**Kick-off: walking space dog for the solar kit**

We sell science toys online. Children of eight and up want a robot that walks on sunlight, and parents return kits that arrive cracked or don't run after an evening's building. We need the dog build of our 7-in-1 solar kit: a snap-together walking toy that runs on energy stored from the kit's panel. Plan on 200,000 a year.

Targets
- Walking, it fits in 90 x 65 x 65 mm and weighs no more than 45 g.
- Supply 2.7 V at most, drawing up to 0.14 W while walking.
- On a full charge it makes at least one stride a second, head first, and it walks for at least 45 s.
- A child builds it and takes it apart with bare hands, without glue or screws. No push or pull exceeds 50 N.
- Wiring can't be connected the wrong way round.
- Dropped 1 m onto a wooden floor, it may come apart but mustn't break.
- It runs dry, since children handle the drive.
- EN 71 and EN 62115 apply, including the limits on lead.
- Parts for this build cost no more than 4 USD at the factory gate.

Fixed by the rest of the kit
- The panel and the battery case share a keyed three-way plug of 2.5 mm pitch and give up to 3.2 V.
- The rover reuses the drive without the legs, and needs two driven wheels on one axle.
- The astronaut reuses the legs. Its foot bars hook onto 2.8 mm round posts, 27.5 mm apart, and its arms need a second eye for a 4 mm post.

Processes, suppliers and the way it walks are open. Please show me what you considered and rejected, and say plainly which targets still need testing.

The designer's answer:

**What 0.14 W has to move**

At 2.7 V, 0.14 W is about 50 mA, so the energy store and the motor come first. A single AAA cell weighs about 11.5 g. My estimate for the finished dog is 36 g with a 2.1 g store, so the AAA makes it 36 − 2.1 + 11.5 = 45.4 g before contacts, which is over the limit. I take a 3.3 F, 2.7 V capacitor, 8 x 20 mm, sleeved to a plug. Between 2.7 and 1.9 V it gives 3.3 x 0.8 = 2.64 C, or 53 s at 50 mA.

A common 130-size motor weighs about 17 g and would bring the dog to about 52 g. A coreless motor of 6 x 12 mm weighs 1.4 g and turns at 10,000 rpm on 1.2 V. Two silicon diodes on the board drop the capacitor's voltage by 1.4 to 1.5 V to suit it. They waste energy, but they cost less than a regulator.

**Four legs from one shaft**

One motor per side would need something to keep the sides in step, and a second motor. I use one motor and one crank shaft. A second crank shaft at the shoulders would drive the front legs directly, but it adds a shaft, two discs and gears to bridge 29.7 mm. Instead, each side is a four-bar linkage. The hind leg rides on a crank pin with a 3.3 mm throw. A link clipped into the leg reaches 29.5 mm forward and rocks the front leg at 10.3 mm from its shoulder. The shortest and longest bars add up to 33.0 mm and the other two to 39.8 mm, so the crank can turn right round. The front leg swings about 19 degrees each way, and its foot, 25 mm down, sweeps about 16 mm.

The two crank pins must stand half a turn apart. I want a single disc mould, so the pin sits square to an arrow on the disc's face. When the child points both arrows the same way, the pins are opposed.

The whole weight on the throw asks 0.036 x 9.81 x 3.3 = 1.2 mN m of the crank. The motor gives 0.04 mN m at 50 mA. A reduction of 120 to 1, passing on two thirds, makes 3.2 mN m at 83 rpm. A worm drive would save gears, but at 40 per cent efficiency it leaves 1.9 mN m, so I stay with spur gears.

**120 to 1 in two boxes**

The rover needs wheels and no legs, so I split the drive. The upper box holds the motor, the board, two compound gears and the wheel axle. The lower box holds the last reduction and the cranks, and clips on behind.

The stages are 8 to 44, 10 to 44, 10 to 46 and 24 to 26 teeth. The first three have module 0.4 and the last has 0.5. Four meshes keep the motor's sense of rotation, so I order the motor anticlockwise, which walks the dog head first. The 44- and 10-tooth compound gear is used twice, from one mould. Its pinion is 5 mm long so that it reaches its mate in both places.

A stalled motor gives 0.18 mN m on a full charge. Ignoring losses, that is 21.7 mN m at the crank and 21.7 / 6.5 = 3.3 N at its teeth. Those teeth overlap by only 1.2 mm, because the driving gear has to stop short of a yellow wheel, and by 0.6 mm with all end float taken up. The bending stress is then about 3.3 / (0.6 x 0.5 x 0.34) = 32 MPa, about half of what acetal carries. Acetal also runs dry on steel pins, as the brief asks, but the crank journals, links and legs turn ABS on ABS. Their dry wear needs a life test, or acetal on one side of each pair.

The wheels branch off the second compound gear through a 10-tooth idler to 22 teeth on the axle, which gives 12 to 1. That is fast and weak for a rover: 0.04 x 12.1 / 6.8 = 0.07 N at the tyres before losses. Another reduction would need another compound gear and a larger axle housing. Whether that moves the rover stays open until you give me its mass; if it doesn't, the reduction has to be added.

**Shells for a child to open**

At 200,000 a year, every plastic piece that we make, apart from the foam tyres and the circuit board, is injection moulded. Shells, legs, links, discs and dome are ABS, because their catches must bend repeatedly and survive a drop. Walls are 1.1 to 1.3 mm with about one degree of draft, and the legs are open on their inner side so that the core draws straight out. Gears turn on 1.5 mm steel pins in blind bosses, or on moulded stubs. The axle and the cranks run in plain moulded bores. The cost aim rules out ball bearings.

Snap joints that are opened for another build have catches with 45 degree backs, so a firm pull releases them. The lower box hangs on two tabs, each on a spring tongue behind a side button, and its hook snaps over a ridge on the axle housing. Front legs snap onto split 4 mm posts, and links onto split 4 mm crank pins. The hind leg snaps over two tongues on the link. The dome pushes onto two plain pegs.

Steel pins, axle and hexagonal shaft are cut from lead-free C10C and nickel plated, which answers the lead limit for these parts. Solder, pigments and bought parts must be ordered to it too. Tyres are die-cut foam, stretched over moulded hubs.

**Wires that mustn't be crossed**

The board slides level into slots in the tower. One three-way socket faces forward for the capacitor, whose plus is in the middle, so it works either way up. The other faces up, with a keyway, for the panel or battery case, which charges the capacitor through 10 ohms and a Schottky diode. These two and the silicon diodes aren't in the model yet. From 3.2 V the first rush is about (3.2 − 0.3) / 10 = 0.29 A. The motor's red and black leads are soldered at the factory. A shunt regulator across the capacitor, set to 2.65 V, keeps it from overcharging. The red lead is fed through a slide switch under the board, so the capacitor can fill with the motor stopped. The switch's knob stands only 0.6 mm out of the tower's left wall, close above the trunk's roof, so it takes a fingernail to slide it. Children must try that; a longer knob is the remedy.

**Building it**

The factory presses the pinion onto the motor and the gear onto the axle. The child lays shafts, motor, board, gears and axle into the right upper half, presses on the left half, and adds hubs and tyres. Next come the transfer gear and crank shaft in the lower box, its rear shell and the two discs. The boxes snap together. The hind legs go on with their links, then the front legs, dome and capacitor. For another build, the legs and boxes come off in reverse.

**Check against the brief**

- Size: met, against 90 x 65 x 65 mm. It is about 74 mm long with the crank pin at the rear, 57.6 mm wide over the hind legs and about 59 mm high at the raised tip of the capacitor.
- Mass: 36 g by estimate, to be weighed.
- Supply and power: 2.7 V x 50 mA = 0.135 W by calculation, to be tested. With the motor stopped, the 3.2 V case alone would lift the capacitor to about 3.2 − 0.3 = 2.9 V, which is over the limit and could make the capacitor vent. The shunt regulator therefore holds it at 2.6 to 2.7 V. It then passes up to (2.9 − 2.6) / 10 = 0.03 A, and is rated for 0.1 A. That case still needs a test on fresh batteries.
- Stride: 83 a minute on a full charge by calculation, against the 60 asked; to be tested under load. It slows as the charge falls.
- Running time: 46 to 53 s by calculation, to be tested with the real walking current. Charged with the motor running, the capacitor may stop at 2.5 V, which gives only 3.3 x 0.6 / 0.05 = 40 s and misses the 45 s. That is why there is a switch, and the instructions must tell the child to charge with it off. If the regulator then holds the capacitor at 2.6 V, the dog walks for 3.3 x 0.7 / 0.05 = 46 s, which isn't shown to be enough: any capacitor under 0.05 x 45 / 0.7 = 3.2 F misses. It needs a larger one or a guaranteed minimum, and the test must include capacitors at the low end of their tolerance.
- Hand forces: to be tested. I expect the dome to need up to 36 N and the lower box up to about 25 N to pull off. I have no figure for pressing on the discs, the hubs or the left half, nor for pulling them off; these must be worked out against the 50 N.
- Wiring: not shown. The capacitor works either way up, the top socket has a keyway, and the motor's leads are soldered. But the panel's plug, made for an opening of 7.4 x 3.2 mm, may also fit the capacitor's own plug, which opens 7.36 x 4.16 mm and has no key. That plug needs a shape that shuts it out.
- Walking without toppling, the 1 m drop and both standards: to be tested.
- Kit interfaces: met. Both three-way sockets, the driven axle, the 2.8 mm posts 27.5 mm apart and the second arm eye are there; the axle's pull stays open.
- Cost: not costed; quotes must settle the 4 USD. One motor, plain bearings, and four moulded pieces that each serve twice all work towards it; the regulator and the switch add to it.

There are other weak spots. With all bearing play taken up, I estimate a contact ratio of only 1.12 at the axle gear. The hexagon lets a child fit a disc a sixth of a turn out, and only the arrows show it. It needs a shaft that fits one way only, such as a D with its flat towards the arrows. The wheels also spin, unused, while the dog walks.

design.py (build123d, millimetres) builds the pieces and their assembly, and ends with product, the parts list, where each made piece names the folder of its shop programs. Its other words: bodies: what moves as one, the first standing still; joins: how the copies of a body hold; joints: a tree, each at 0 in the pose drawn; loops: pins that close a linkage; couples: gears, screws, belts and cables; cables: drawn only; order: each copy with the way it comes from, and how far; show: about six seconds of the product at work; yearly: how many are made in a year; spec: the ratings, loads, sizes and flows of such a product; aside: pushed off its place meanwhile; drives: what moves each axis; balances: it walks, flies, swims or balances. Part 1 of 2:

FILE: design.py
"""Space Dog of the solar 7-in-1 kit: a snap-together walking toy, run by a plug-in capacitor.

Sizes are given as (u, v, w) from the shoulder pivot: u towards the tail, v up, w out to the dog's left.
One motor turns two crank discs, whose pins stand half a turn apart. On each side the hind leg rides
on the crank pin, and the link that is clipped into it rocks the front leg.
"""

import functools
import math

from build123d import *


# ---------------------------------------------------------------- mouldings
WALL = 1.3                  # shells and legs
THIN_WALL = 1.2             # dome, handle and feet
DRAFT, FINE_DRAFT = 1.0, 0.6
SEAM_WIDTH, SEAM_DEPTH = 0.7, 0.4
KNURL_PRESS, KNURL_GRIP = 0.02, 2.0                 # interference of the axle's gear, and the knurled length that grips
RIB_PRESS, RIB_ROOM = 0.2, 0.1      # interference on three crush ribs, and play between them, on the diameter
RIB_ROOT, RIB_HEIGHT, RIB_GRIP = 0.5, 0.35, 2.0
SLIP = 0.05                 # play of pegs, tabs and shafts in the seats that only locate or key them
PLAY = 0.2                  # play of the cranks' and legs' pivots, on the diameter
GEAR_PLAY = 0.1             # play of the gears' bearings, on the diameter
FLOAT, CATCH_FLOAT = 0.2, 0.1                       # end float of gears and wheels, and of a leg behind its barbs
LEAD_IN = 0.3
GRIP = 2.9                  # length of a pressed seat that has no draft
GATE_SLOT, GATE_PIP = 1.0, 0.5      # width and depth of the room for the pip that a pin gate leaves
PEG_D, PEG_LENGTH, PEG_POST_D, PEG_BOSS_D = 2.0, 2.8, 3.4, 4.4

# ---------------------------------------------------------------- gear train: 120 to 1 at the cranks, 12 to 1 at the wheels
# A tooth form is (module, shift, addendum, dedendum, thinning for backlash); shift, addendum and dedendum count in modules.
# The teeth are long, so that each mesh keeps a contact ratio over 1.1 with all the play of its bearings taken up.
MODULE, CRANK_MODULE, PRESSURE_ANGLE = 0.4, 0.5, 20
PINION_FORM, WHEEL_FORM = (MODULE, 0.4, 1.35, 1.05, 0), (MODULE, -0.4, 0.75, 1.65, 0.1)
AXLE_FORM, CRANK_FORM = (MODULE, -0.1, 1.0, 1.3, 0.06), (CRANK_MODULE, 0, 1.0, 1.25, 0.06)
MOTOR_TEETH, PINION_TEETH, WHEEL_TEETH, AXLE_TEETH = 8, 10, 44, 22
TRANSFER_TEETH, DRIVER_TEETH, CRANK_TEETH = 46, 24, 26
RATIO = WHEEL_TEETH / MOTOR_TEETH * WHEEL_TEETH / PINION_TEETH * TRANSFER_TEETH / PINION_TEETH * CRANK_TEETH / DRIVER_TEETH
YELLOW_FACE, YELLOW_PINION, YELLOW_HUB, YELLOW_HUB_D = 1.2, 5.0, 0.3, 6.6
FIRST_W, SECOND_W = 4.8, 2.4                        # left faces of the yellow wheels
IDLER_W, IDLER_LENGTH = 3.2, 5.0                    # its left end
AXLE_GEAR_W, AXLE_GEAR_FACE, AXLE_GEAR_HUB_D, AXLE_GEAR_HUB = 2.4, 1.2, 4.6, 6.6
TRANSFER_W, TRANSFER_FACE, DRIVER_FACE = -3.5, 1.3, 2.2     # the driver ends 1.2 short of the second yellow wheel
STUB_D, STUB_SHOULDER_D, STUB_SHOULDER_W, STUB_END_W = 2.4, 3.2, 5.0, 7.0
CRANK_GEAR_W, CRANK_GEAR_FACE, CRANK_GEAR_HUB_D, CRANK_GEAR_HUB = -1.2, 1.6, 4.6, 10.4
GEAR_RIM, GEAR_DISH = 1.1, 0.2
SHAFT_D, SHAFT_LENGTH, SHAFT_BOSS_D = 1.5, 11.0, 3.6
SECOND_BOSS_SHIFT = 0.3                             # keeps that boss clear of the first wheel
AXLE_D, AXLE_LENGTH, SHAFT_CHAMFER = 2.0, 23.0, 0.2
HEX_AF, HEX_LENGTH = 2.0, 30.0
MOTOR_D, MOTOR_LENGTH, MOTOR_FACE_W, MOTOR_RPM = 6.0, 12.0, 1.5, 10000
MOTOR_SHAFT_D, MOTOR_SHAFT = 0.8, 4.8               # the stock shaft of a 6 x 12 coreless motor
MOTOR_PINION, MOTOR_PINION_FLOOR = 4.2, 0.8
MOTOR_PINION_W = MOTOR_FACE_W + MOTOR_SHAFT + MOTOR_PINION_FLOOR        # its closed end


def polar(origin, radius, degrees):
    return origin[0] + radius * math.cos(math.radians(degrees)), origin[1] + radius * math.sin(math.radians(degrees))


def bearing(a, b):
    return math.degrees(math.atan2(b[1] - a[1], b[0] - a[0]))


def apex(a, from_a, b, from_b, side):
    """The point at these distances from a and b: left of the line from a to b for side 1, right of it for -1."""
    base = math.dist(a, b)
    return polar(a, from_a, bearing(a, b) + side * math.degrees(math.acos((from_a**2 + base**2 - from_b**2) / (2 * from_a * base))))


def centres(teeth_a, teeth_b, module=MODULE):
    return module * (teeth_a + teeth_b) / 2


STAGE = centres(PINION_TEETH, WHEEL_TEETH)
SHOULDER = (0.0, 0.0)
CRANK = (29.2, 5.5)
AXLE = (21.1, 21.2)
FIRST = (1.0, 3.0)
MOTOR = polar(FIRST, centres(MOTOR_TEETH, WHEEL_TEETH), 101)
SECOND = polar(FIRST, STAGE, 26)
IDLER = apex(SECOND, STAGE, AXLE, centres(PINION_TEETH, AXLE_TEETH) + MODULE * (PINION_FORM[1] + AXLE_FORM[1]), 1)
TRANSFER = apex(SECOND, centres(PINION_TEETH, TRANSFER_TEETH), CRANK, centres(DRIVER_TEETH, CRANK_TEETH, CRANK_MODULE), -1)

# ---------------------------------------------------------------- upper gearbox
# A block is (outline, height, edge radius). An outline is corners (x, y, radius), anticlockwise, or a circle (x, y, d).
FRONT, BACK, SPINE_W, POD_W, TOWER_TOP, HOUSING_TOP = -6.7, 14.5, 6.7, 16.3, 32.0, 27.2
TRUNK = ([(-6.4, -12.6, 2.6), (BACK, -12.6, 2.6), (BACK, 11.5, 2.5), (11.3, 15.3, 1), (11.3, 21.1, 2.4), (-6.4, 21.1, 2.4)], 13.4, 1.7)
POD = ([(FRONT, -6, 2.3), (4.5, -6, 2.3), (4.5, 21.4, 2.3), (FRONT, 21.4, 2.3)], POD_W, 1.6)
SPINE = ([(-6.2, 10, 1.6), (21.9, 10, 1.6), (21.9, 15.1, 0.5), (27.1, 15.1, 4.6), (27.1, HOUSING_TOP, 5.6),
          (15, HOUSING_TOP, 0.5), (15, TOWER_TOP, 3.2), (-6.2, TOWER_TOP, 2.6)], SPINE_W, 1.2)
CHEST_LOBE = ([(-6.9, -12.9, 2.8), (2.4, -12.9, 1.9), (2.4, -9.8, 2), (-0.8, -6.5, 2), (-6.9, -6.5, 1.9)], 14.6, 1.5)
GEAR_BULGE = ((*FIRST, 22.2), 7.0, 1.6)
BULGE_WINDOW = (-8.2, -7.0, 0.6, 5.4)
CHEEK_U, CHEEK_THICKNESS, CHEEK_W = -8.6, 1.2, 9.6  # on both sides of that window
SIDE_BUTTON = ((10.5, -4.7, 7.0), 14.4, 0.8)
UPPER_BLOCKS = (TRUNK, POD, SPINE, CHEST_LOBE, GEAR_BULGE, SIDE_BUTTON)
BUTTON_SLITS, BUTTON_SLIT, BUTTON_ROOT = (-0.6, -8.8), 1.0, 6.4     # they free the button as a spring tongue
UPPER_SEAMS = [((7.9, BUTTON_SLITS[0]), (7.9, 33)), ((-7.5, 6.3), (7.9, 6.3)), ((2.5, BUTTON_SLITS[1]), (BUTTON_ROOT + 1, BUTTON_SLITS[1])),
               ((2.9, BUTTON_SLITS[1]), (2.9, -13.5)), ((-7.5, -6.7), (-0.3, -6.7)), ((-0.7, -6.6), (2.8, -9.6))]
POD_SEAM_FROM_W = 8.0                               # the seams across the front start beside the gear bulge
STRAPS, STRAP_W = ((-7.5, -6, 17.2, 22), (6.3, 12, -13.5, -12.2)), 1.6      # across the joint, on the front and on the chest
STRAP_SLOTS, STRAP_SLOT_W = ((-8, -6.8, 18.2, 21), (7.5, 10.8, -14, -12.7)), 0.6
VENT, VENT_POCKET, VENT_SIZE, POCKET_DEPTH = (-3.1, 15.2), (1.1, 15.2), (2.2, 7.2), 0.8
TOWER_HOLE, TOWER_PIP, PIP_HEIGHT = (-3.7, 23.6, 2.4), (4.8, 28.2, 1.7), 1.2
AXLE_BOSS_D, AXLE_BOSS_W = 4.2, 7.2
AXLE_ROOM_D, AXLE_ROOM_W = 10.2, 3.6                # round the axle's gear
HANDLE, HANDLE_SLOT, HANDLE_W = (0.8, 5.4, -16.5, -11.6), (2.0, 4.2, -17.5, -13.2), 7.5
GEAR_WINDOW, GEAR_WINDOW_W = (12.4, 23, -10.8, 12.6), 4.6
TAB, TAB_W, TAB_BARB, TAB_ROOM = (13.4, 18.2, -7, -2), (9.0, 10.4), 0.6, 0.9
KEY_V, KEY_W = (1.6, 4.4), (4.6, 6.0)               # two keys on the lower box, which hold it sideways
RIDGE_U, RIDGE_TOP, RIDGE_LAND, RIDGE_RAMP, RIDGE_W = 17.6, 27.7, 0.6, 2.6, 3.5
DOME_PEG_V, DOME_PEG_W, DOME_PEG_D, DOME_PEG_TIP, DOME_PEG_NOSE = -7.2, 4.3, 2.8, -11.0, 0.9
UPPER_PEGS = [((-2.2, -9.9), -90), ((3.6, -9.9), -90), ((12.2, 29.2), 45)]      # place, and the way to the wall
SLEEVE_WALL, SLEEVE_MOUTH_W, SLEEVE_LEDGE_D, WIRE_SLIT = 1.1, 2.5, 4.6, 2.0
GUIDE_PRESS, SLEEVE_RIB_ANGLE = 0.1, 60             # the ribs' interference at the sleeve's mouth, and their angle from its slit
MOTOR_STOP = (1.4, 3.0)
POST_D, POST_CORE_D, POST_COLLAR_D, POST_COLLAR_W, POST_CATCH_W, POST_TIP_W = 4.0, 1.5, 8.0, 17.3, 24.0, 25.7
PIN_SLIT, BARB, BARB_WIDTH, BARB_LAND, BARB_WINDOW = 1.15, 0.4, 1.8, 0.3, 1.4

# ---------------------------------------------------------------- board, sockets and cell
BOARD_V, BOARD_THICKNESS = 22.6, 1.6
BOARD_FRONT, BOARD_EAR, BOARD_BACK, BOARD_HALF, BOARD_EAR_HALF = -3.2, -1.2, 13.4, 5.1, 6.2
BOARD_PLAY = 0.1
PITCH, LEAD_D, LEAD_HOLE, LEAD_TAIL = 2.5, 0.6, 0.9, 0.8
CELL_SOCKET_U, PANEL_SOCKET_U, MOTOR_PAD_U, MOTOR_PAD_W = 1.6, 5.6, 11.0, (-1.2, -3.7)
CELL_V, CELL_TIP, CAN_D, CAN_LENGTH, FILM = 27.3, -30.0, 7.4, 20.0, 0.25
SOCKET_NOSE, SOCKET_SIZE = -3.6, (7.4, 4.2)
PLUG_FROM, PLUG_TO, PLUG_SIZE = -6.4, 0.2, (8.6, 5.8)
LEAD_LAP = 1.8
PANEL_SOCKET_SIZE = (4.4, 8.6, 6.2)
SHRINK_FROM, SHRINK_TO, SHRINK_D, SHRINK_NECK = -16.0, -4.4, 8.4, -7.6
PLUG_WINDOW, PLUG_WINDOW_W = (-8, -2.4, 23.6, 33), 4.8
PANEL_WINDOW, PANEL_WINDOW_W = (2.9, 8.6, 30, 33), 4.5
REGULATOR_AT, REGULATOR_SIZE = (10.6, -2.6), (2.9, 1.3, 1.1)        # in the board's frame
SWITCH_U, SWITCH_SIZE, SWITCH_FRONT_W, SWITCH_KNOB_W = 9.0, (6.7, 2.6, 1.4), 5.9, 7.3       # under the board, with its knob to the left
SWITCH_WINDOW = (5.3, 12.7, 20.8, 22.6)             # in the left half only; it opens into the board's slot

# ---------------------------------------------------------------- wheels
HUB_W, HUB_FLANGE_D, HUB_FLANGE, HUB_D, HUB_LENGTH = AXLE_BOSS_W + FLOAT, 11.5, 1.2, 9.0, 6.2
HUB_BORE_D, HUB_NAVE_D, HUB_NAVE, HUB_SEAT = 7.2, 4.0, 5.2, AXLE_LENGTH / 2 - HUB_W
TYRE_D, TYRE_BORE, TYRE_WIDTH = 13.6, 8.7, 5.0

# ---------------------------------------------------------------- lower gearbox: x across, y = v, z away from the crank shaft's plane
LOWER_HALF, BELLY, RUMP, COLUMN_HALF, HOOK_TOP = 14.7, -13.6, 22.2, 7.0, 29.0
INNER_DEPTH, LID = CRANK[0] - BACK, 1.1
LID_STEP_V, LID_STEP_PLAY = 16.8, 0.15              # above this the lid stands back from the tyres
INNER_BLOCKS = (([(-12.6, -12.4, 2.4), (12.6, -12.4, 2.4), (12.6, 9.4, 1.6), (-12.6, 9.4, 1.6)], INNER_DEPTH, 0.8),
                ([(-LOWER_HALF, BELLY, 3.8), (LOWER_HALF, BELLY, 3.8), (LOWER_HALF, 9.7, 0), (-LOWER_HALF, 9.7, 0)], 9.0, 3.0))
RUMP_OUTLINE = [(-LOWER_HALF, BELLY, 3.8), (LOWER_HALF, BELLY, 3.8), (LOWER_HALF, RUMP, 5), (-LOWER_HALF, RUMP, 5)]
OUTER_BLOCKS = ((RUMP_OUTLINE, 7.8, 3.2), ([(-14.4, -3.6, 2.4), (14.4, -3.6, 2.4), (14.4, 14.8, 2.4), (-14.4, 14.8, 2.4)], 9.0, 2.0))
COLUMN_FROM, COLUMN_DEPTH, COLUMN_SLOPE = 16.0, 9.4, 26
CRANK_BULGE_HALF, CRANK_BULGE_R = 3.8, 11.0
RUMP_PIPS, RUMP_PIP_D, RUMP_PIP_HEIGHT = (-7.0, 7.0), 3.8, 0.5
BELLY_GAP, BELLY_GAP_DEPTH = (3.5, 16, -15, -8), 1.4
CLASPS = ((0, BELLY, -1), (3.0, HOOK_TOP, 1))       # w, the face that each lies on, and the way out of that face
CLASP_WIDTH, CLASP_EYE, CLASP_THICKNESS, CLASP_ROOT, CLASP_CATCH, CLASP_LAP = 6.8, 4.4, 1.2, 4.4, 4.6, 6.4
CLASP_LUG, CLASP_BACK, CLASP_RAMP = 0.4, 0.3, (0.6, 1.2)
STEPPED_WINDOW = [(-4.6, -10.5, 0), (-1.4, -10.5, 0), (-1.4, -7.4, 0), (4.6, -7.4, 0), (4.6, 11.5, 0), (1.2, 11.5, 0), (1.2, 15.4, 0), (-4.6, 15.4, 0)]
HOOK_TIP, HOOK_UNDER, HOOK_SLOT_HALF = 15.6, HOUSING_TOP + 0.1, 4.0
NOTCH_W, NOTCH_V, NOTCH_REACH, NOTCH_BAR = (-5.7, -2.1), 23.4, 4.5, (25.8, 1.6, 2.6)       # in the column's right shoulder; its bar is (y, z, d)
LOWER_PEGS = [((8.4, -10.4), -90), ((-8.4, -10.4), -90), ((10.6, 12.6), 0), ((-10.6, 12.6), 180)]       # place, and the way to the wall
FORK_THICKNESS, FORK_HALF, FORK_MOUTH = 1.4, 3.2, 7.5
FLANK_WINDOW, FLANK_WINDOW_Z = (10.6, 13.4, -6.8, -2.8), 12.2

# ---------------------------------------------------------------- crank discs and links
THROW, LINK_CENTRES = 3.3, 29.5
DISC_D, DISC_W, DISC_RIM, DISC_WEB, DISC_NOTCHES, NOTCH_D, NOTCH_DEPTH = 28.8, 16.7, 1.6, 1.3, 36, 1.4, 0.35
JOURNAL_D, JOURNAL_W, THRUST_D, THRUST_W = 4.2, CRANK_GEAR_HUB / 2 + FLOAT, 5.6, LOWER_HALF + FLOAT
CRANK_PIN_D, CRANK_CATCH_W, CRANK_TIP_W = 4.0, 23.4, 25.1
ARROW, ARROW_DEPTH = [(1.5, 5.5, 0), (1.5, 8.5, 0), (3.4, 8.5, 0), (0, 12, 0), (-3.4, 8.5, 0), (-1.5, 8.5, 0), (-1.5, 5.5, 0)], 0.2
LINK_W, LINK_THICKNESS, LINK_WIDTH, LINK_TAIL = DISC_W + FLOAT, 1.2, 9.6, 7.6
LINK_HUB_D, LINK_PEG_D, LINK_PEG_W = 6.6, 2.5, 22.6
TONGUE_AT, TONGUE_SIZE, TONGUE_ROOT, TONGUE_SHOULDER_W, TONGUE_CATCH_W, TONGUE_TIP_W = 6.2, (1.1, 4.6), 6.4, 22.6, 24.6, 26.2
TONGUE_BARB, TONGUE_BARB_WIDTH, TONGUE_WINDOW, TONGUE_ROOM = 0.4, 3.0, 1.3, 0.6
TONGUE_FACE = TONGUE_AT - TONGUE_SIZE[0] / 2

# ---------------------------------------------------------------- legs: about their own pivots, z = w
# A crown (x, y, radius) is the ball that rounds a block's outer face.
LEG_W = 18.4
ARM = ([(-3.9, 13.3, 2.3), (-8.7, -1.8, 8), (4.8, -22, 4.6), (13, -14.4, 5), (3.9, -1.4, 3), (8, 9.4, 2.3), (0, 15.2, 2.3)], 26.3, 1.9, (0, 1, 80))
FIST = ([(1.9, 12.4, 0.9), (3.4, 8.2, 0.9), (12.1, 11.2, 0.9), (10, 17.3, 0.9), (5, 15.7, 0.9)], 23.4, 0.7)
FINGERS, FINGER = [((6.4, 12.8), 109), ((8.5, 13.5), 109)], (6.0, 1.1)      # ribs in the fist
FRONT_FOOT = ([(1.6, -13.6, 1), (-7.6, -21.7, 1.1), (-6.8, -24.2, 1.1), (0.4, -25.4, 1.8), (6.8, -18.4, 1)], 21.0, 0.7)
FRONT_FOOT_HOLLOW = [(2.6, -14.4, 0.5), (-7, -22.9, 0.5), (0, -24.1, 0.6), (5.2, -18.3, 0.5)]
THUMB = ((-3.7, -15.1, 7.6), 20.2, 0.5)
FOOT_INNER_W = 16.4
ARM_BAND, ARM_SEAM = ((-7, 8.2), (8, 4.2), 2.7), ((-4, -13), (8.5, -5.1), SEAM_WIDTH)
SPARE_HOLE, WRIST = (5.2, -14.0), (0.9, 10.3)
COUNTERBORE_D, SPARE_BORE_D, EYE_WALL, COLLAR_D, SPARE_FLOOR_W = 5.6, 5.4, 1.0, 7.6, 20.0
SOLE_V = 18.0
BOOT = ([(-14.3, 24, 0), (-14.3, 8, 6), (-12.4, 2, 0), (4, 5, 0), (5.8, 10.4, 1), (8.6, 12.8, 2.6), (8.6, 24, 0)], 27.2, 2.2, (-2, 12, 55))
CALF = ([(-13.8, 5.5, 0), (-11, -1.5, 9), (-3, -6, 12), (8, -6.8, 7), (13.6, 0, 6), (9, 7, 8), (4, 11, 0)], 27.4, 2.2, (0, 2, 45))
THIGH = ([(-5.6, 0, 2), (-7.3, -8, 12), (-7, -16, 3.6), (-0.8, -19.2, 2), (10.6, -10.2, 5), (11, 0, 2)], 24.8, 1.7)
HIND_FOOT = ([(-0.2, -17.6, 2), (-7.5, -24.7, 1.2), (-6.7, -27.2, 1.2), (0.2, -27.2, 2), (8.8, -19.8, 5), (9.4, -14.4, 2.2), (5.8, -12.6, 1.3)], 25.6, 0.9)
HIND_FOOT_HOLLOW = [(0.6, -18.5, 0.8), (-7.1, -26, 0.5), (-0.2, -26, 0.8), (7.6, -19.2, 3.8), (8.1, -15.1, 1), (5.8, -14, 0.5)]
SHIN_RAKE_FROM, SHIN_RAKE = -9.0, 6              # the rim rises towards the foot
KNOB_TOP, KNOB_R, KNOB_D = 28.8, 8.0, 10.2
BOOT_BAND = ((-16, 4.4), (9, 10.9), 2.8)
HIP_HOLE, HIP_EYE_D, HIP_EYE_W = (2.7, -15.6, 6.5), 8.5, 23.4
THIGH_SLOTS, THIGH_SLOT = [(-0.8, -11.0, 40), (4.0, -9.4, -10), (1.9, -21.3, -10)], (3.9, 1.2)
CLIPS, CLIP_V, CLIP_PLATE, CLIP_W, CLIP_POST_D = ((-19.6, -13.4, -16.9), (7.7, 12.8, 10.6)), (13.0, 17.0), 1.0, 21.6, 2.8
LINK_SKEW = -11                                     # the link's slope in the hind leg
SLOT_WALL = 1.1

# ---------------------------------------------------------------- dome: z forward from its rim
DOME_U, DOME_V, DOME_R, DOME_SKIRT = -7.2, 3.2, 13.8, 3.2
TRIM, EAR_TRIM, VISOR_BAND, VISOR_RIM = 0.4, 0.7, (-2.2, -0.3), 1.6
EAR_V, EAR_Z, EAR_D = -1.8, 4.8, 8.6
CREST_Z, CREST_THICKNESS, CREST_CORNER = 17.6, 1.0, 1.8
BROW_V, BROW_HALF, FIN = 0.3, 9.0, (-9.2, 9.4)
NOZZLE_V, NOZZLE_D, NOZZLE_BORE, NOZZLE_FLOOR = 4.2, 6.6, 4.6, 13.4
DOME_SOCKET_D, DOME_SOCKET_DEPTH, SOCKET_SLIT, DOME_PRESS = 4.8, 5.6, 1.4, 0.1

# ---------------------------------------------------------------- pose
CRANK_ANGLE, PITCH_UP, SHOULDER_HEIGHT = 6.9, 6.5, 25.05


# ================================================================ shapes that the pieces share
def rect(x0, x1, y0, y1, radius=0):
    return [(x0, y0, radius), (x1, y0, radius), (x1, y1, radius), (x0, y1, radius)]


def bar(a, b, width, radius=0):
    """The corners of a strip from a to b."""
    across = bearing(a, b) + 90
    return [(*polar(end, side * width / 2, across), radius) for end, side in ((a, -1), (b, -1), (b, 1), (a, 1))]


def oblong(centre, size, angle=0, radius=0):
    return bar(polar(centre, -size[0] / 2, angle), polar(centre, size[0] / 2, angle), size[1], radius)


def tied(centre, d, towards):
    """The outline of a boss that runs into the wall beside it."""
    corners = bar(polar(centre, -d / 2, towards), polar(centre, d, towards), d)
    return [(x, y, d / 2 * (k in (0, 3))) for k, (x, y, _) in enumerate(corners)]


def profile(shape, inset=0.0):
    """The face of a circle (x, y, d) or of rounded corners, drawn in by inset."""
    if isinstance(shape, tuple):
        return Face(Wire.make_circle(shape[2] / 2 - inset, Plane((shape[0], shape[1], 0))))
    points, runs = [Vector(x, y) for x, y, _ in shape], []
    for k, (point, (_, _, radius)) in enumerate(zip(points, shape)):
        come, go = (point - points[k - 1]).normalized(), (points[(k + 1) % len(points)] - point).normalized()
        turn = math.atan2(come.cross(go).Z, come.dot(go))
        inward = Vector(-come.Y - go.Y, come.X + go.X).normalized()
        corner = point + inward * (inset / math.cos(turn / 2))
        radius = radius and max(radius - math.copysign(1, turn) * inset, min(radius, 0.5))
        tangent, rise = radius * abs(math.tan(turn / 2)), math.copysign(radius / math.cos(turn / 2) - radius, turn)
        runs.append((corner - come * tangent, corner + inward * rise, corner + go * tangent))
    edges = []
    for before, (start, middle, end) in zip(runs[-1:] + runs, runs):
        if (start - before[2]).length > 1e-6:
            edges.append(Edge.make_line(before[2], start))
        if (end - start).length > 1e-6:
            edges.append(Edge.make_three_point_arc(start, middle, end))
    return Face(Wire(edges))


def pad(shape, base, top, edge=0.0, crown=None, inset=0.0, draft=DRAFT):
    """An outline drawn from base to top with draft, its far face crowned and its far edge rounded."""
    way = 1 if top > base else -1
    face = profile(shape, inset).moved(Location((0, 0, base)))
    with BuildPart() as block:
        extrude(face if way > 0 else -face, abs(top - base) - inset + bool(crown), taper=draft)
        if crown:
            with Locations((crown[0], crown[1], top - crown[2])):
                Sphere(crown[2] - inset, rotation=(90, 0, 0), mode=Mode.INTERSECT)
        if edge - inset > 0.15:
            far = block.faces().filter_by(GeomType.SPHERE)[0] if crown else block.faces().sort_by(Axis.Z)[-1 if way > 0 else 0]
            fillet(far.edges(), edge - inset)
    return block.part


def straight(shape, base, top, lead_in=0.0):
    """A seat, peg or short cut without draft, with a chamfer on its far end."""
    with BuildPart() as block:
        extrude(profile(shape).moved(Location((0, 0, base))), top - base, dir=(0, 0, 1))
        if lead_in:
            chamfer(block.faces().sort_by(Axis.Z)[-1 if top > base else 0].edges(), lead_in)
    return block.part


def seat(centre, d, mouth, floor, lead_in=LEAD_IN, draft=0.0):
    """The room of a round seat: d at its floor, with a lead-in at its mouth."""
    way = 1 if floor > mouth else -1
    r = d / 2 + abs(floor - mouth) * math.tan(math.radians(draft))
    with BuildPart() as room:
        with BuildSketch(Plane.XZ):
            Polygon((0, mouth), (r + lead_in, mouth), (r, mouth + way * lead_in), (d / 2, floor), (0, floor), align=None)
        revolve(axis=Axis.Z)
    return room.part.moved(Location((*centre, 0)))


def crush_ribs(centre, d, start, floor, first=90, press=RIB_PRESS):
    """Three slim ribs in a seat, ramped at their start, which a pin of size d crushes."""
    r = (d - press) / 2
    with BuildPart() as ribs:
        with BuildSketch(Plane.XY.offset(start)):
            with PolarLocations(r - 0.02, 3, first):
                Trapezoid(RIB_ROOT, RIB_HEIGHT, 60, rotation=90, align=(Align.CENTER, Align.MAX))
        extrude(amount=floor - start)
        add(seat((0, 0), 2 * r, start, floor), mode=Mode.SUBTRACT)
    return ribs.part.moved(Location((*centre, 0)))


def ribbed_seat(centre, d, start, floor, first=90, press=RIB_PRESS):
    """The room of a seat that opens at z = 0, with crush ribs from start to its floor."""
    with BuildPart() as room:
        add(seat(centre, d + RIB_ROOM, 0, floor))
        add(crush_ribs(centre, d, start, floor, first, press), mode=Mode.SUBTRACT)
    return room.part


def peg_core(place, depth):
    """The coring of a boss beyond its peg's seat."""
    return pad((*place, PEG_D - 2 * RIB_PRESS), GRIP, depth, draft=FINE_DRAFT)


def barb(centre, d, catch, tip, floor, angle):
    """The barb on one prong of a split pin, and the window under it, down to floor, in which the tool forms its back.

    The back slopes at 45 degrees from the edge of the eye, so that a firm pull frees it.
    """
    r, eye, half = d / 2, (d + PLAY) / 2 - SLIP, BARB_WIDTH / 2
    root, crest = catch - 1, catch + r + BARB - eye
    with BuildPart() as hook:
        with BuildSketch(Plane.XZ):
            Polygon((r - 0.6, root), (r + BARB, root), (r + BARB, crest + BARB_LAND), (r - 0.2, tip), (r - 0.6, tip), align=None)
        revolve(axis=Axis.Z)
        add(straight(rect(0, d, -half, half), root - 1, tip + 1), mode=Mode.INTERSECT)
    with BuildPart() as window:
        with BuildSketch(Plane.XZ):
            Polygon((eye - 1, 0), (2 * d, 0), (2 * d, crest + 0.1), (r + BARB + 0.1, crest + 0.1), (eye - 1, root), align=None)
        revolve(axis=Axis.Z)
        add(pad(rect(r - 0.35, r + BARB_WINDOW, -half - 0.25, half + 0.25), floor, tip, draft=FINE_DRAFT), mode=Mode.INTERSECT)
    place = Location((*centre, 0), angle)
    return hook.part.moved(place), window.part.moved(place)


def slit(centre, d, tip, root):
    return pad(oblong(centre, (d + 1.4, PIN_SLIT)), tip + 0.1, root, draft=FINE_DRAFT)


def skin(blocks, base, inset):
    """The blocks of a shell as one solid; with an inset, what lies that far under its surface."""
    with BuildPart() as solid:
        for shape, *rest in blocks:
            add(pad(shape, base, *rest, inset=inset))
    return solid.part


def toothed(teeth, form):
    """An involute spur gear's face, with a tooth on +x."""
    module, shift, addendum, dedendum, thinning = form
    pitch_r, angle = module * teeth / 2, math.radians(PRESSURE_ANGLE)
    base_r, tip_r, root_r = pitch_r * math.cos(angle), pitch_r + module * addendum, pitch_r - module * dedendum
    thickness = module * (math.pi / 2 + 2 * shift * math.tan(angle)) - thinning

    def half(radius):
        roll = math.acos(min(base_r / radius, 1))
        return math.degrees(thickness / 2 / pitch_r + math.tan(angle) - angle - math.tan(roll) + roll)

    foot_r, step, edges = max(base_r, root_r), 360 / teeth, []
    for k in range(teeth):
        def at(radius, side):
            return polar((0, 0), radius, k * step + side * half(radius))

        for side in (-1, 1):
            edges.append(Edge.make_three_point_arc(*(at(radius, side) for radius in (foot_r, (foot_r + tip_r) / 2, tip_r))))
            if foot_r > root_r:
                edges.append(Edge.make_line(at(root_r, side), at(foot_r, side)))
        edges.append(Edge.make_line(at(tip_r, -1), at(tip_r, 1)))
        edges.append(Edge.make_line(at(root_r, 1), polar((0, 0), root_r, (k + 1) * step - half(root_r))))
    return Face(Wire(edges))


def teeth_between(teeth, form, base, top):
    with BuildPart() as gear:
        extrude(toothed(teeth, form).moved(Location((0, 0, base))), top - base, dir=(0, 0, 1))
    return gear.part


def hexagon(across_flats):
    return [(*polar((0, 0), across_flats / math.sqrt(3), 60 * k), 0) for k in range(6)]


def other_hand(part):
    with BuildPart() as mirrored:
        add(part.mirror(Plane.XY))
    return mirrored.part


# ================================================================ upper gearbox
@functools.cache
def upper_skin(inset):
    return skin(UPPER_BLOCKS, 0, inset)


def post_barbs():
    """The core forms the lower barb through the pod; the first gear's boss lies under the upper one."""
    return [barb(SHOULDER, POST_D, POST_CATCH_W + CATCH_FLOAT, POST_TIP_W, floor, angle) for floor, angle in ((POD_W - WALL - 0.4, -90), (POST_COLLAR_W, 90))]


def dome_peg_gap():
    """The opening under a dome peg, through which the core forms the peg's underside."""
    half = DOME_PEG_D / 2 + 0.1
    return pad(rect(DOME_PEG_TIP - 1, FRONT + 2, DOME_PEG_V - half, DOME_PEG_V + half), 0, DOME_PEG_W, draft=FINE_DRAFT)


def axle_room():
    return pad((*AXLE, AXLE_ROOM_D), 0, AXLE_ROOM_W)


def key_notch():
    """In the gear window's edge, for the lower box's key."""
    return pad(rect(BACK - 2 * WALL, BACK + 1, KEY_V[0] - PLAY, KEY_V[1] + PLAY), 0, KEY_W[1] + SLIP, draft=FINE_DRAFT)


def button_gaps():
    """The opening under the tab, and the two slits beside the button: the core forms all three."""
    upper, lower = BUTTON_SLITS
    half = BUTTON_SLIT / 2 + 0.15
    slits = [pad(rect(BUTTON_ROOT, BACK + 0.5, v - half, v + half), 0, SIDE_BUTTON[1], draft=FINE_DRAFT) for v in BUTTON_SLITS]
    return [pad(rect(TAB[0] - 1, TAB[1] + 1, lower, upper), 0, TAB_W[0]), *slits]


def tab_barb():
    """Catches behind the lower box's wall. A pinch on the buttons frees it, and its back slopes, so that a firm pull does too."""
    u, w = BACK + WALL, TAB_W[1]
    outline = [(u, w, 0), (TAB[1] - LEAD_IN, w, 0), (u + TAB_BARB + BARB_LAND, w + TAB_BARB, 0), (u + TAB_BARB, w + TAB_BARB, 0)]
    return straight(outline, -TAB[3] + LEAD_IN, -TAB[2] - LEAD_IN).moved(Plane.XZ.location)


def gear_spans():
    """For each short shaft: its place, and the w of the two ends of the gear that turns on it."""
    yellow = YELLOW_FACE + YELLOW_PINION
    return [(FIRST, FIRST_W - yellow, FIRST_W + YELLOW_HUB), (SECOND, SECOND_W - yellow, SECOND_W + YELLOW_HUB), (IDLER, IDLER_W - IDLER_LENGTH, IDLER_W)]


def shaft_starts():
    """The w of each short shaft's right end."""
    return [-SHAFT_LENGTH / 2 if place == IDLER else (low + high - SHAFT_LENGTH) / 2 for place, low, high in gear_spans()]


def inside_upper(shape, mouth):
    """A boss that hangs from an upper half's roof, down to its mouth."""
    with BuildPart() as boss:
        add(pad(shape, POD_W, mouth, draft=FINE_DRAFT))
        add(upper_skin(WALL / 2), mode=Mode.INTERSECT)
    return boss.part


@functools.cache
def upper_shell():
    """What the two halves have in common, as on the left one."""
    with BuildPart() as half:
        add(upper_skin(0))
        for a, b in UPPER_SEAMS:        # panel seams
            add(pad(bar(a, b, SEAM_WIDTH + 0.3), POD_W + 1, POD_SEAM_FROM_W if a[0] < FRONT else -1, draft=FINE_DRAFT), mode=Mode.SUBTRACT)
        add(upper_skin(SEAM_DEPTH))
        add(pad(rect(*HANDLE, 0.6), 0, HANDLE_W, 0.4))      # chest handle
        add(pad(rect(*HANDLE_SLOT), 0, HANDLE_W - THIN_WALL), mode=Mode.SUBTRACT)
        for strap in STRAPS:            # moulded solid
            add(pad(rect(*strap, 0.3), 0, STRAP_W))
        for v in (BULGE_WINDOW[2] - CHEEK_THICKNESS, BULGE_WINDOW[3]):
            add(pad(rect(CHEEK_U, FRONT + 1, v, v + CHEEK_THICKNESS), GEAR_BULGE[1] - 1, CHEEK_W, draft=FINE_DRAFT))

        # catch for the lower box's hook: a long ramp behind, 45 degrees in front
        foot, crest = HOUSING_TOP - 0.6, RIDGE_U + RIDGE_TOP - HOOK_UNDER
        ridge = [(RIDGE_U - HOOK_UNDER + foot, foot, 0), (crest + RIDGE_LAND + RIDGE_RAMP, foot, 0), (crest + RIDGE_LAND, RIDGE_TOP, 0), (crest, RIDGE_TOP, 0)]
        add(pad(ridge, 0, RIDGE_W, draft=FINE_DRAFT))
        add([upper_skin(WALL), axle_room()], mode=Mode.SUBTRACT)
        add(straight(rect(*BULGE_WINDOW), GEAR_BULGE[1] - 2 * WALL, GEAR_BULGE[1] + 1), mode=Mode.SUBTRACT)

        # vent and blind pocket in the pod
        add(inside_upper(oblong(VENT_POCKET, (VENT_SIZE[0] + 2.2, VENT_SIZE[1] + 3.4)), POD_W - WALL - POCKET_DEPTH))
        add(straight(oblong(VENT_POCKET, VENT_SIZE, 0, 0.5), POD_W - POCKET_DEPTH, POD_W + 1), mode=Mode.SUBTRACT)
        add(straight(oblong(VENT, VENT_SIZE, 0, 0.5), POD_W - 2.5, POD_W + 1), mode=Mode.SUBTRACT)

        # tower: board slot, tie hole, and the windows of the two sockets
        board_slot = rect(BOARD_EAR - BOARD_PLAY, BOARD_BACK + BOARD_PLAY, BOARD_V - BOARD_PLAY, BOARD_V + BOARD_THICKNESS + BOARD_PLAY)
        add(straight(board_slot, 1, SPINE_W + 1), mode=Mode.SUBTRACT)
        add(straight(TOWER_HOLE, SPINE_W - WALL - 0.3, SPINE_W + 1), mode=Mode.SUBTRACT)
        add(pad(rect(*PLUG_WINDOW), 0, PLUG_WINDOW_W), mode=Mode.SUBTRACT)
        add(pad(rect(*PANEL_WINDOW), 0, PANEL_WINDOW_W), mode=Mode.SUBTRACT)

        # seat of the wheel axle
        add(straight((*AXLE, AXLE_BOSS_D), SPINE_W - WALL - 0.8, AXLE_BOSS_W))
        add(seat(AXLE, AXLE_D + GEAR_PLAY, SPINE_W - WALL - 0.8, AXLE_BOSS_W), mode=Mode.SUBTRACT)

        # back: gear window, and the tab on the end of the button's tongue, which carries the lower box
        add(pad(rect(*GEAR_WINDOW), 0, GEAR_WINDOW_W), mode=Mode.SUBTRACT)
        for gap in (key_notch(), *button_gaps()):
            add(gap, mode=Mode.SUBTRACT)
        add(straight(rect(TAB[2], TAB[3], *TAB_W), TAB[0], TAB[1], LEAD_IN).moved(Plane.YZ.location))
        add(tab_barb())

        # peg for the dome
        add(dome_peg_gap(), mode=Mode.SUBTRACT)
        add(pad((DOME_PEG_V, DOME_PEG_W, DOME_PEG_D), FRONT + 1.1, DOME_PEG_TIP, DOME_PEG_NOSE, draft=0).moved(Plane.YZ.location))

        # split post for the front leg, on its thrust collar
        add(straight((*SHOULDER, POST_COLLAR_D), POD_W - WALL + 0.1, POST_COLLAR_W))
        add(pad((*SHOULDER, POST_D), POST_COLLAR_W, POST_TIP_W, LEAD_IN, draft=FINE_DRAFT))
        for hook, window in post_barbs():
            add(hook)
            add(window, mode=Mode.SUBTRACT)
        add(pad((*SHOULDER, POST_CORE_D), POST_TIP_W + 0.1, POST_COLLAR_W - 0.5, draft=FINE_DRAFT), mode=Mode.SUBTRACT)
        add(slit(SHOULDER, POST_D, POST_TIP_W, POST_COLLAR_W + 1), mode=Mode.SUBTRACT)

        add(inside_upper(tied(SECOND, SHAFT_BOSS_D + 0.8, 0), FIRST_W + 4 * FLOAT))       # ties the second shaft's boss to the wall
    return half.part


def make_upper_left():
    stop_w = MOTOR_PINION_W + 2 * FLOAT
    with BuildPart() as half:
        add(upper_shell())
        add(pad(TOWER_PIP, SPINE_W - 0.2, SPINE_W + PIP_HEIGHT, 0.7))
        for place, towards in UPPER_PEGS:
            add(inside_upper(tied(place, PEG_POST_D, towards), 0))
            add(straight((*place, PEG_D), 0, -PEG_LENGTH, LEAD_IN))
        for (place, _, high), start in zip(gear_spans(), shaft_starts()):
            centre = polar(place, SECOND_BOSS_SHIFT * (place == SECOND), bearing(FIRST, SECOND))
            add(inside_upper((*centre, SHAFT_BOSS_D), high + FLOAT))
            add(seat(place, SHAFT_D + SLIP, high + FLOAT, start + SHAFT_LENGTH + 2 * FLOAT, SHAFT_CHAMFER), mode=Mode.SUBTRACT)
        add(inside_upper(oblong(MOTOR, MOTOR_STOP), stop_w))        # keeps the motor and its pinion in place
        add(straight(oblong(MOTOR, (MOTOR_STOP[0], GATE_SLOT)), stop_w, stop_w + GATE_PIP), mode=Mode.SUBTRACT)       # clears the pinion's gate
        for slot in STRAP_SLOTS:
            add(straight(rect(*slot), STRAP_SLOT_W, STRAP_W), mode=Mode.SUBTRACT)
        add(straight(rect(*SWITCH_WINDOW), SPINE_W - 2 * WALL, SPINE_W + 1), mode=Mode.SUBTRACT)
    return half.part


def make_upper_right():
    sleeve_r = MOTOR_D / 2 + SLEEVE_WALL + 0.1
    motor_back = MOTOR_LENGTH - MOTOR_FACE_W
    with BuildPart() as half:
        add(upper_shell())
        for place, towards in UPPER_PEGS:
            add(inside_upper(tied(place, PEG_BOSS_D, towards), 0))
            add([ribbed_seat(place, PEG_D, 0, GRIP), peg_core(place, (TRUNK if towards < 0 else SPINE)[1] - 2 * WALL)], mode=Mode.SUBTRACT)
        for (place, low, _), start in zip(gear_spans(), shaft_starts()):
            add(inside_upper((*place, SHAFT_BOSS_D), FLOAT - low))
            add(seat(place, SHAFT_D + SLIP, FLOAT - low, -start, SHAFT_CHAMFER), mode=Mode.SUBTRACT)

        # motor sleeve, slit for the leads
        u, v = MOTOR
        add(inside_upper([(FRONT, v - sleeve_r, 0), (u + sleeve_r, v - sleeve_r, 4), (u + sleeve_r, v + sleeve_r, 4), (FRONT, v + sleeve_r, 0)], SLEEVE_MOUTH_W))
        add(seat(MOTOR, MOTOR_D + RIB_ROOM, SLEEVE_MOUTH_W, motor_back - GRIP, draft=FINE_DRAFT), mode=Mode.SUBTRACT)
        add(straight((*MOTOR, MOTOR_D + RIB_ROOM), motor_back - GRIP, motor_back), mode=Mode.SUBTRACT)
        add(crush_ribs(MOTOR, MOTOR_D, motor_back - RIB_GRIP, motor_back, SLEEVE_RIB_ANGLE))
        add(crush_ribs(MOTOR, MOTOR_D, SLEEVE_MOUTH_W + LEAD_IN, motor_back, SLEEVE_RIB_ANGLE, GUIDE_PRESS))       # the ribs run on to the mouth, and keep the motor square
        add(pad((*MOTOR, SLEEVE_LEDGE_D), motor_back, POD_W - WALL - POCKET_DEPTH), mode=Mode.SUBTRACT)
        add(pad(bar(MOTOR, polar(MOTOR, sleeve_r + 0.6, 0), WIRE_SLIT + 0.3), SLEEVE_MOUTH_W, POD_W - WALL - POCKET_DEPTH, draft=FINE_DRAFT), mode=Mode.SUBTRACT)
    return other_hand(half.part)


# ================================================================ lower gearbox
INNER_PLACE = Plane((CRANK[0], 0, 0), x_dir=(0, 0, 1), z_dir=(-1, 0, 0)).location
OUTER_PLACE = Plane((CRANK[0], 0, 0), x_dir=(0, 0, -1), z_dir=(1, 0, 0)).location
TRANSFER_Z = CRANK[0] - TRANSFER[0]
FORK_X = STUB_SHOULDER_W + FLOAT


def across(shape, x0, x1):
    """An outline given in (y, z), drawn across a shell from x0 to x1."""
    return straight(shape, x0, x1).moved(Plane.YZ.location)


def on_face(x, width, face, out, under, over):
    """A rectangle on a shell's top or bottom face, from under it to over it."""
    return rect(x - width / 2, x + width / 2, *sorted((face - out * under, face + out * over)))


def crank_seat():
    """The bore in which the discs' journals run, half in each shell."""
    return across((CRANK[1], 0, JOURNAL_D + PLAY), -LOWER_HALF - 1, LOWER_HALF + 1)


def flank_windows():
    x0, x1, y0, y1 = FLANK_WINDOW
    return [pad(rect(*sorted((side * x0, side * x1)), y0, y1), 5, FLANK_WINDOW_Z) for side in (1, -1)]


@functools.cache
def inner_skin(inset):
    return skin(INNER_BLOCKS, 0, inset)


def hook_slot():
    """The hollow under the hook, which the core forms through the lid."""
    return pad(rect(-HOOK_SLOT_HALF, HOOK_SLOT_HALF, HOOK_UNDER - 1.0, RIDGE_TOP + FLOAT), 0, CRANK[0] - RIDGE_U, draft=FINE_DRAFT)


def hook_notch():
    """The front end of the notch in the column's right shoulder."""
    return pad(rect(*NOTCH_W, NOTCH_V, HOOK_TOP + 1), 0, NOTCH_REACH, draft=FINE_DRAFT)

def make_lower_inner():
    with BuildPart() as shell:
        add(inner_skin(0))
        add(pad(rect(-SEAM_WIDTH / 2 - 0.15, SEAM_WIDTH / 2 + 0.15, BELLY - 1, BELLY + 2), INNER_DEPTH + 1, -1, draft=FINE_DRAFT), mode=Mode.SUBTRACT)
        add(inner_skin(SEAM_DEPTH))
        # lid of the rump and of the column; behind the tyres it steps back into the outer shell
        add(straight(rect(-LOWER_HALF, LOWER_HALF, 9, LID_STEP_V), 0, LID))
        add(straight(rect(-COLUMN_HALF, COLUMN_HALF, LID_STEP_V, HOOK_TOP - 0.5), 0, LID))
        with BuildSketch():
            add(profile(RUMP_OUTLINE, WALL + LID_STEP_PLAY))
            add(profile(rect(-LOWER_HALF, LOWER_HALF, LID_STEP_V - LID, RUMP)), mode=Mode.INTERSECT)
            add(profile(rect(LID - COLUMN_HALF, COLUMN_HALF - LID, 0, RUMP)), mode=Mode.SUBTRACT)
        extrude(amount=LID, dir=(0, 0, -1))
        add(inner_skin(WALL), mode=Mode.SUBTRACT)

        # hook over the axle housing
        add(pad(rect(-COLUMN_HALF, COLUMN_HALF, HOOK_UNDER, HOOK_TOP), 0, CRANK[0] - HOOK_TIP, 0.6, draft=FINE_DRAFT))
        add(pad(rect(-SEAM_WIDTH / 2 - 0.15, SEAM_WIDTH / 2 + 0.15, HOOK_TOP - SEAM_DEPTH, HOOK_TOP + 1), INNER_DEPTH, CLASP_LAP, draft=FINE_DRAFT), mode=Mode.SUBTRACT)
        for cut in (hook_slot(), hook_notch()):
            add(cut, mode=Mode.SUBTRACT)
        for w, face, out in CLASPS:     # lugs for the outer shell's clasps; their backs slope, and draw the shells together
            crest = face + out * CLASP_LUG
            lug = [(face - out * 0.6, 0, 0), (crest + out * SLIP, 0, 0), (crest, CLASP_CATCH - CLASP_BACK, 0), (face, CLASP_CATCH, 0), (face - out * 0.6, CLASP_CATCH, 0)]
            with BuildPart():
                add(pad(on_face(w, CLASP_EYE - 0.4, face, out, 0.6, 2 * CLASP_LUG), 0, CLASP_CATCH, draft=FINE_DRAFT))
                add(across(lug[::out], w - CLASP_EYE, w + CLASP_EYE), mode=Mode.INTERSECT)

        # stepped gear window, slots for the upper box's tabs, and keys for its notches
        add(pad(STEPPED_WINDOW, 0, INNER_DEPTH + 1, draft=FINE_DRAFT), mode=Mode.SUBTRACT)
        for side in (1, -1):
            slot = rect(*sorted((side * (TAB_W[0] - TAB_ROOM), side * TAB_W[1])), TAB[2] - SLIP / 2, TAB[3] + SLIP / 2)
            add(straight(slot, INNER_DEPTH - WALL - 0.1, INNER_DEPTH + 1), mode=Mode.SUBTRACT)
            add(straight(rect(*sorted(side * w for w in KEY_W), *KEY_V), INNER_DEPTH, INNER_DEPTH + WALL, LEAD_IN))

        add(flank_windows(), mode=Mode.SUBTRACT)

        # forks for the transfer gear
        for side in (1, -1):
            fork = oblong((side * (FORK_X + FORK_THICKNESS / 2), TRANSFER[1]), (FORK_THICKNESS, 2 * FORK_HALF))
            add(pad(fork, INNER_DEPTH - WALL + 0.1, FORK_MOUTH, draft=FINE_DRAFT))
        r = (STUB_D + GEAR_PLAY) / 2
        notch = [(TRANSFER[1] - r - 0.1, FORK_MOUTH - 1, 0), (TRANSFER[1] + r + 0.1, FORK_MOUTH - 1, 0), (TRANSFER[1] + r, TRANSFER_Z, 0), (TRANSFER[1] - r, TRANSFER_Z, 0)]
        for shape in (notch, (TRANSFER[1], TRANSFER_Z, 2 * r)):
            add(across(shape, -STUB_END_W - 0.5, STUB_END_W + 0.5), mode=Mode.SUBTRACT)

        for (x, y), towards in LOWER_PEGS:      # they only locate the outer shell
            if y < 0:
                with BuildPart():
                    add(pad(tied((x, y), PEG_POST_D, towards), INNER_DEPTH, 0, draft=FINE_DRAFT))
                    add(inner_skin(WALL / 2), mode=Mode.INTERSECT)
            add(straight((x, y, PEG_D), 0, -PEG_LENGTH, LEAD_IN))
        add(crank_seat(), mode=Mode.SUBTRACT)
    return shell.part


def column_notch(inset=0.0):
    return pad(rect(-NOTCH_W[1] - inset - 0.1, -NOTCH_W[0] + inset + 0.1, NOTCH_V - inset - 0.1, HOOK_TOP + 2), COLUMN_DEPTH + 1, -1, draft=FINE_DRAFT)


@functools.cache
def outer_skin(inset):
    """The rump with its raised band, the sloping column with its notch, and the bulge over the crank gear."""
    with BuildPart() as column:
        add(pad(rect(-COLUMN_HALF, COLUMN_HALF, COLUMN_FROM, HOOK_TOP), 0, COLUMN_DEPTH, inset=inset))
        split(bisect_by=Plane((0, RUMP, COLUMN_DEPTH - inset), z_dir=(0, *polar((0, 0), 1, 90 - COLUMN_SLOPE))).offset(-0.2 * inset), keep=Keep.BOTTOM)
        if inset < 0.5:
            fillet(column.edges().filter_by(lambda e: e.center().Z > 1), 0.9 - inset)
        add(column_notch(inset), mode=Mode.SUBTRACT)
    with BuildPart() as bulge:
        half, r = CRANK_BULGE_HALF - inset, CRANK_BULGE_R - inset
        with BuildSketch(Plane.XZ):
            Polygon((-half - 0.3, 0), (half + 0.3, 0), (half, r - 0.5), (half - 0.5, r), (0.5 - half, r), (-half, r - 0.5), align=None)
        revolve(axis=Axis.X)
        split(bisect_by=Plane.XY)
    with BuildPart() as solid:
        add(skin(OUTER_BLOCKS, 0, inset))
        add(column.part)
        add(bulge.part.moved(Location((0, CRANK[1], 0))))
    return solid.part


def belly_gaps():
    """The open stretches of the seam, on either side of the belly clasp."""
    x0, x1, y0, y1 = BELLY_GAP
    return [pad(rect(*sorted((side * x0, side * x1)), y0, y1), 0, BELLY_GAP_DEPTH, draft=25) for side in (1, -1)]


def clasp_eye(w, face, out, under):
    return pad(on_face(-w, CLASP_EYE, face, out, under, CLASP_THICKNESS + 1), CLASP_ROOT + 0.5, -CLASP_CATCH, draft=FINE_DRAFT)


def clasp(w, face, out):
    """A loop that laps over the inner shell and snaps behind its lug."""
    with BuildPart() as loop:
        add(pad(on_face(-w, CLASP_WIDTH, face, out, 0.6, CLASP_THICKNESS), 0, CLASP_ROOT, 0.4, draft=FINE_DRAFT))
        add(pad(on_face(-w, CLASP_WIDTH, face, out, 0, CLASP_THICKNESS), 0, -CLASP_LAP, draft=FINE_DRAFT))
        rise, run = CLASP_RAMP          # lead-in under the tip
        ramp = [(face, run - CLASP_LAP, 0), (face, -CLASP_LAP, 0), (face + out * rise, -CLASP_LAP, 0)]
        add(across(ramp, -w - CLASP_WIDTH, -w + CLASP_WIDTH), mode=Mode.SUBTRACT)
        add(clasp_eye(w, face, out, 1), mode=Mode.SUBTRACT)
    return loop.part


def make_lower_outer():
    with BuildPart() as shell:
        add(outer_skin(0))
        for y0, y1 in ((BELLY - 1, CRANK[1] - 9), (CRANK[1] + 9, HOOK_TOP + 1)):        # centre seam
            add(pad(bar((0, y0), (0, y1), SEAM_WIDTH + 0.2), CRANK_BULGE_R, -1, draft=FINE_DRAFT), mode=Mode.SUBTRACT)
        add(outer_skin(SEAM_DEPTH))
        for x in RUMP_PIPS:
            add(pad((x, CRANK[1], RUMP_PIP_D), OUTER_BLOCKS[1][1] - 0.2, OUTER_BLOCKS[1][1] + RUMP_PIP_HEIGHT, 0.3))
        add(across(NOTCH_BAR, -NOTCH_W[1] - 0.5, -NOTCH_W[0] + 0.5))
        for place in CLASPS:
            add(clasp(*place))
        add(outer_skin(WALL), mode=Mode.SUBTRACT)
        add(belly_gaps(), mode=Mode.SUBTRACT)

        # bosses for the pegs, and the fingers that shut the transfer gear's forks
        with BuildPart(mode=Mode.PRIVATE) as ribs:
            for place, towards in LOWER_PEGS:
                add(pad(tied(place, PEG_BOSS_D, towards), CRANK_BULGE_R, 0, draft=FINE_DRAFT))
            for side in (1, -1):
                x = side * (FORK_X + FORK_THICKNESS / 2)
                add(pad(oblong((x, TRANSFER[1]), (FORK_THICKNESS + 0.2, 2 * FORK_HALF)), CRANK_BULGE_R, 0, draft=FINE_DRAFT))
            add(outer_skin(WALL / 2), mode=Mode.INTERSECT)
        add(ribs.part)
        for side in (1, -1):
            x = side * (FORK_X + FORK_THICKNESS / 2)
            add(pad(oblong((x, TRANSFER[1]), (FORK_THICKNESS - 0.05, STUB_D)), 0, (STUB_D + GEAR_PLAY) / 2 - TRANSFER_Z, draft=FINE_DRAFT))
        for place, _ in LOWER_PEGS:
            add([seat(place, PEG_D + SLIP, 0, GRIP), peg_core(place, OUTER_BLOCKS[0][1] - 2 * WALL)], mode=Mode.SUBTRACT)
        add(crank_seat(), mode=Mode.SUBTRACT)
    return shell.part


# ================================================================ gears and shafts
def make_motor_pinion():
    """Closed at z = 0, so that it stops on the end of the motor's shaft."""
    with BuildPart() as pinion:
        add(teeth_between(MOTOR_TEETH, PINION_FORM, 0, MOTOR_PINION))
        add(seat((0, 0), MOTOR_SHAFT_D + RIB_ROOM, MOTOR_PINION, MOTOR_PINION_FLOOR, SHAFT_CHAMFER), mode=Mode.SUBTRACT)
        add(crush_ribs((0, 0), MOTOR_SHAFT_D, MOTOR_PINION_FLOOR + GRIP, MOTOR_PINION_FLOOR))
    return pinion.part


def make_yellow_gear():
    with BuildPart() as gear:
        add(teeth_between(WHEEL_TEETH, WHEEL_FORM, 0, YELLOW_FACE))
        add(teeth_between(PINION_TEETH, PINION_FORM, YELLOW_FACE, YELLOW_FACE + YELLOW_PINION))
        add(straight((0, 0, YELLOW_HUB_D), 0, -YELLOW_HUB))
        add(seat((0, 0), SHAFT_D + GEAR_PLAY, YELLOW_FACE + YELLOW_PINION, -YELLOW_HUB), mode=Mode.SUBTRACT)
    return gear.part


def idler_gate_slot():
    """Across the idler's end and two opposite teeth: the gates lie on its floor, under the face that bears on the boss."""
    tip_d = MODULE * (PINION_TEETH + 2 * PINION_FORM[2])
    return straight(oblong((0, 0), (tip_d + 1, GATE_SLOT)), 0, GATE_PIP)


def make_idler():
    with BuildPart() as pinion:
        add(teeth_between(PINION_TEETH, PINION_FORM, 0, IDLER_LENGTH))
        add(seat((0, 0), SHAFT_D + GEAR_PLAY, IDLER_LENGTH, 0), mode=Mode.SUBTRACT)
        add(idler_gate_slot(), mode=Mode.SUBTRACT)
    return pinion.part


def make_axle_gear():
    """Comes on its axle, pressed over the knurl in a jig; the rest of the bore is eased."""
    with BuildPart() as gear:
        add(teeth_between(AXLE_TEETH, AXLE_FORM, 0, AXLE_GEAR_FACE))
        add(pad((0, 0, AXLE_GEAR_HUB_D), AXLE_GEAR_FACE, AXLE_GEAR_HUB))
        add(seat((0, 0), AXLE_D + SLIP, AXLE_GEAR_HUB, KNURL_GRIP, draft=FINE_DRAFT), mode=Mode.SUBTRACT)
        add(straight((0, 0, AXLE_D - KNURL_PRESS), 0, KNURL_GRIP), mode=Mode.SUBTRACT)
    return gear.part


def dish(teeth, form, hub_d, face, floor):
    """The dish between a dark wheel's hub and its rim."""
    module, _, _, dedendum, _ = form
    with BuildPart() as ring:
        add(straight((0, 0, module * (teeth - 2 * dedendum) - 2 * GEAR_RIM), face, floor))
        add(straight((0, 0, hub_d), face, floor), mode=Mode.SUBTRACT)
    return ring.part


def make_transfer_gear():
    """A compound gear on moulded stubs; z = 0 is the wheel's right face."""
    top = TRANSFER_FACE + DRIVER_FACE
    with BuildPart() as gear:
        add(teeth_between(TRANSFER_TEETH, WHEEL_FORM, 0, TRANSFER_FACE))
        add(teeth_between(DRIVER_TEETH, CRANK_FORM, TRANSFER_FACE, top))
        add(dish(TRANSFER_TEETH, WHEEL_FORM, STUB_SHOULDER_D, 0, GEAR_DISH), mode=Mode.SUBTRACT)
        add(dish(DRIVER_TEETH, CRANK_FORM, STUB_SHOULDER_D, top, TRANSFER_FACE + GEAR_DISH), mode=Mode.SUBTRACT)
        for side, root in ((1, top), (-1, 0)):
            shoulder, end = side * STUB_SHOULDER_W - TRANSFER_W, side * STUB_END_W - TRANSFER_W
            add(pad((0, 0, STUB_SHOULDER_D), root, shoulder, draft=FINE_DRAFT))
            add(straight((0, 0, STUB_D), shoulder, end, 0.2))
    return gear.part


def make_crank_gear():
    """Keyed by the hexagon, and kept in mesh by the discs' journals at both ends of its hub."""
    right, left = (side * CRANK_GEAR_HUB / 2 - CRANK_GEAR_W for side in (-1, 1))
    with BuildPart() as gear:
        add(teeth_between(CRANK_TEETH, CRANK_FORM, 0, CRANK_GEAR_FACE))
        add(pad((0, 0, CRANK_GEAR_HUB_D), CRANK_GEAR_FACE, left))
        add(pad((0, 0, CRANK_GEAR_HUB_D), 0, right))
        add(dish(CRANK_TEETH, CRANK_FORM, CRANK_GEAR_HUB_D + 1, 0, GEAR_DISH), mode=Mode.SUBTRACT)
        add(straight(hexagon(HEX_AF + SLIP), 0, GRIP), mode=Mode.SUBTRACT)
        for mouth, floor in ((right, 0), (left, GRIP)):     # the bore is eased towards both ends
            add(pad(hexagon(HEX_AF + PLAY), mouth, floor, draft=FINE_DRAFT), mode=Mode.SUBTRACT)
        add(crush_ribs((0, 0), HEX_AF, GRIP - RIB_GRIP, GRIP))
        add(seat((0, 0), HEX_AF - 0.3, right, right + 1, 0.5), mode=Mode.SUBTRACT)
    return gear.part
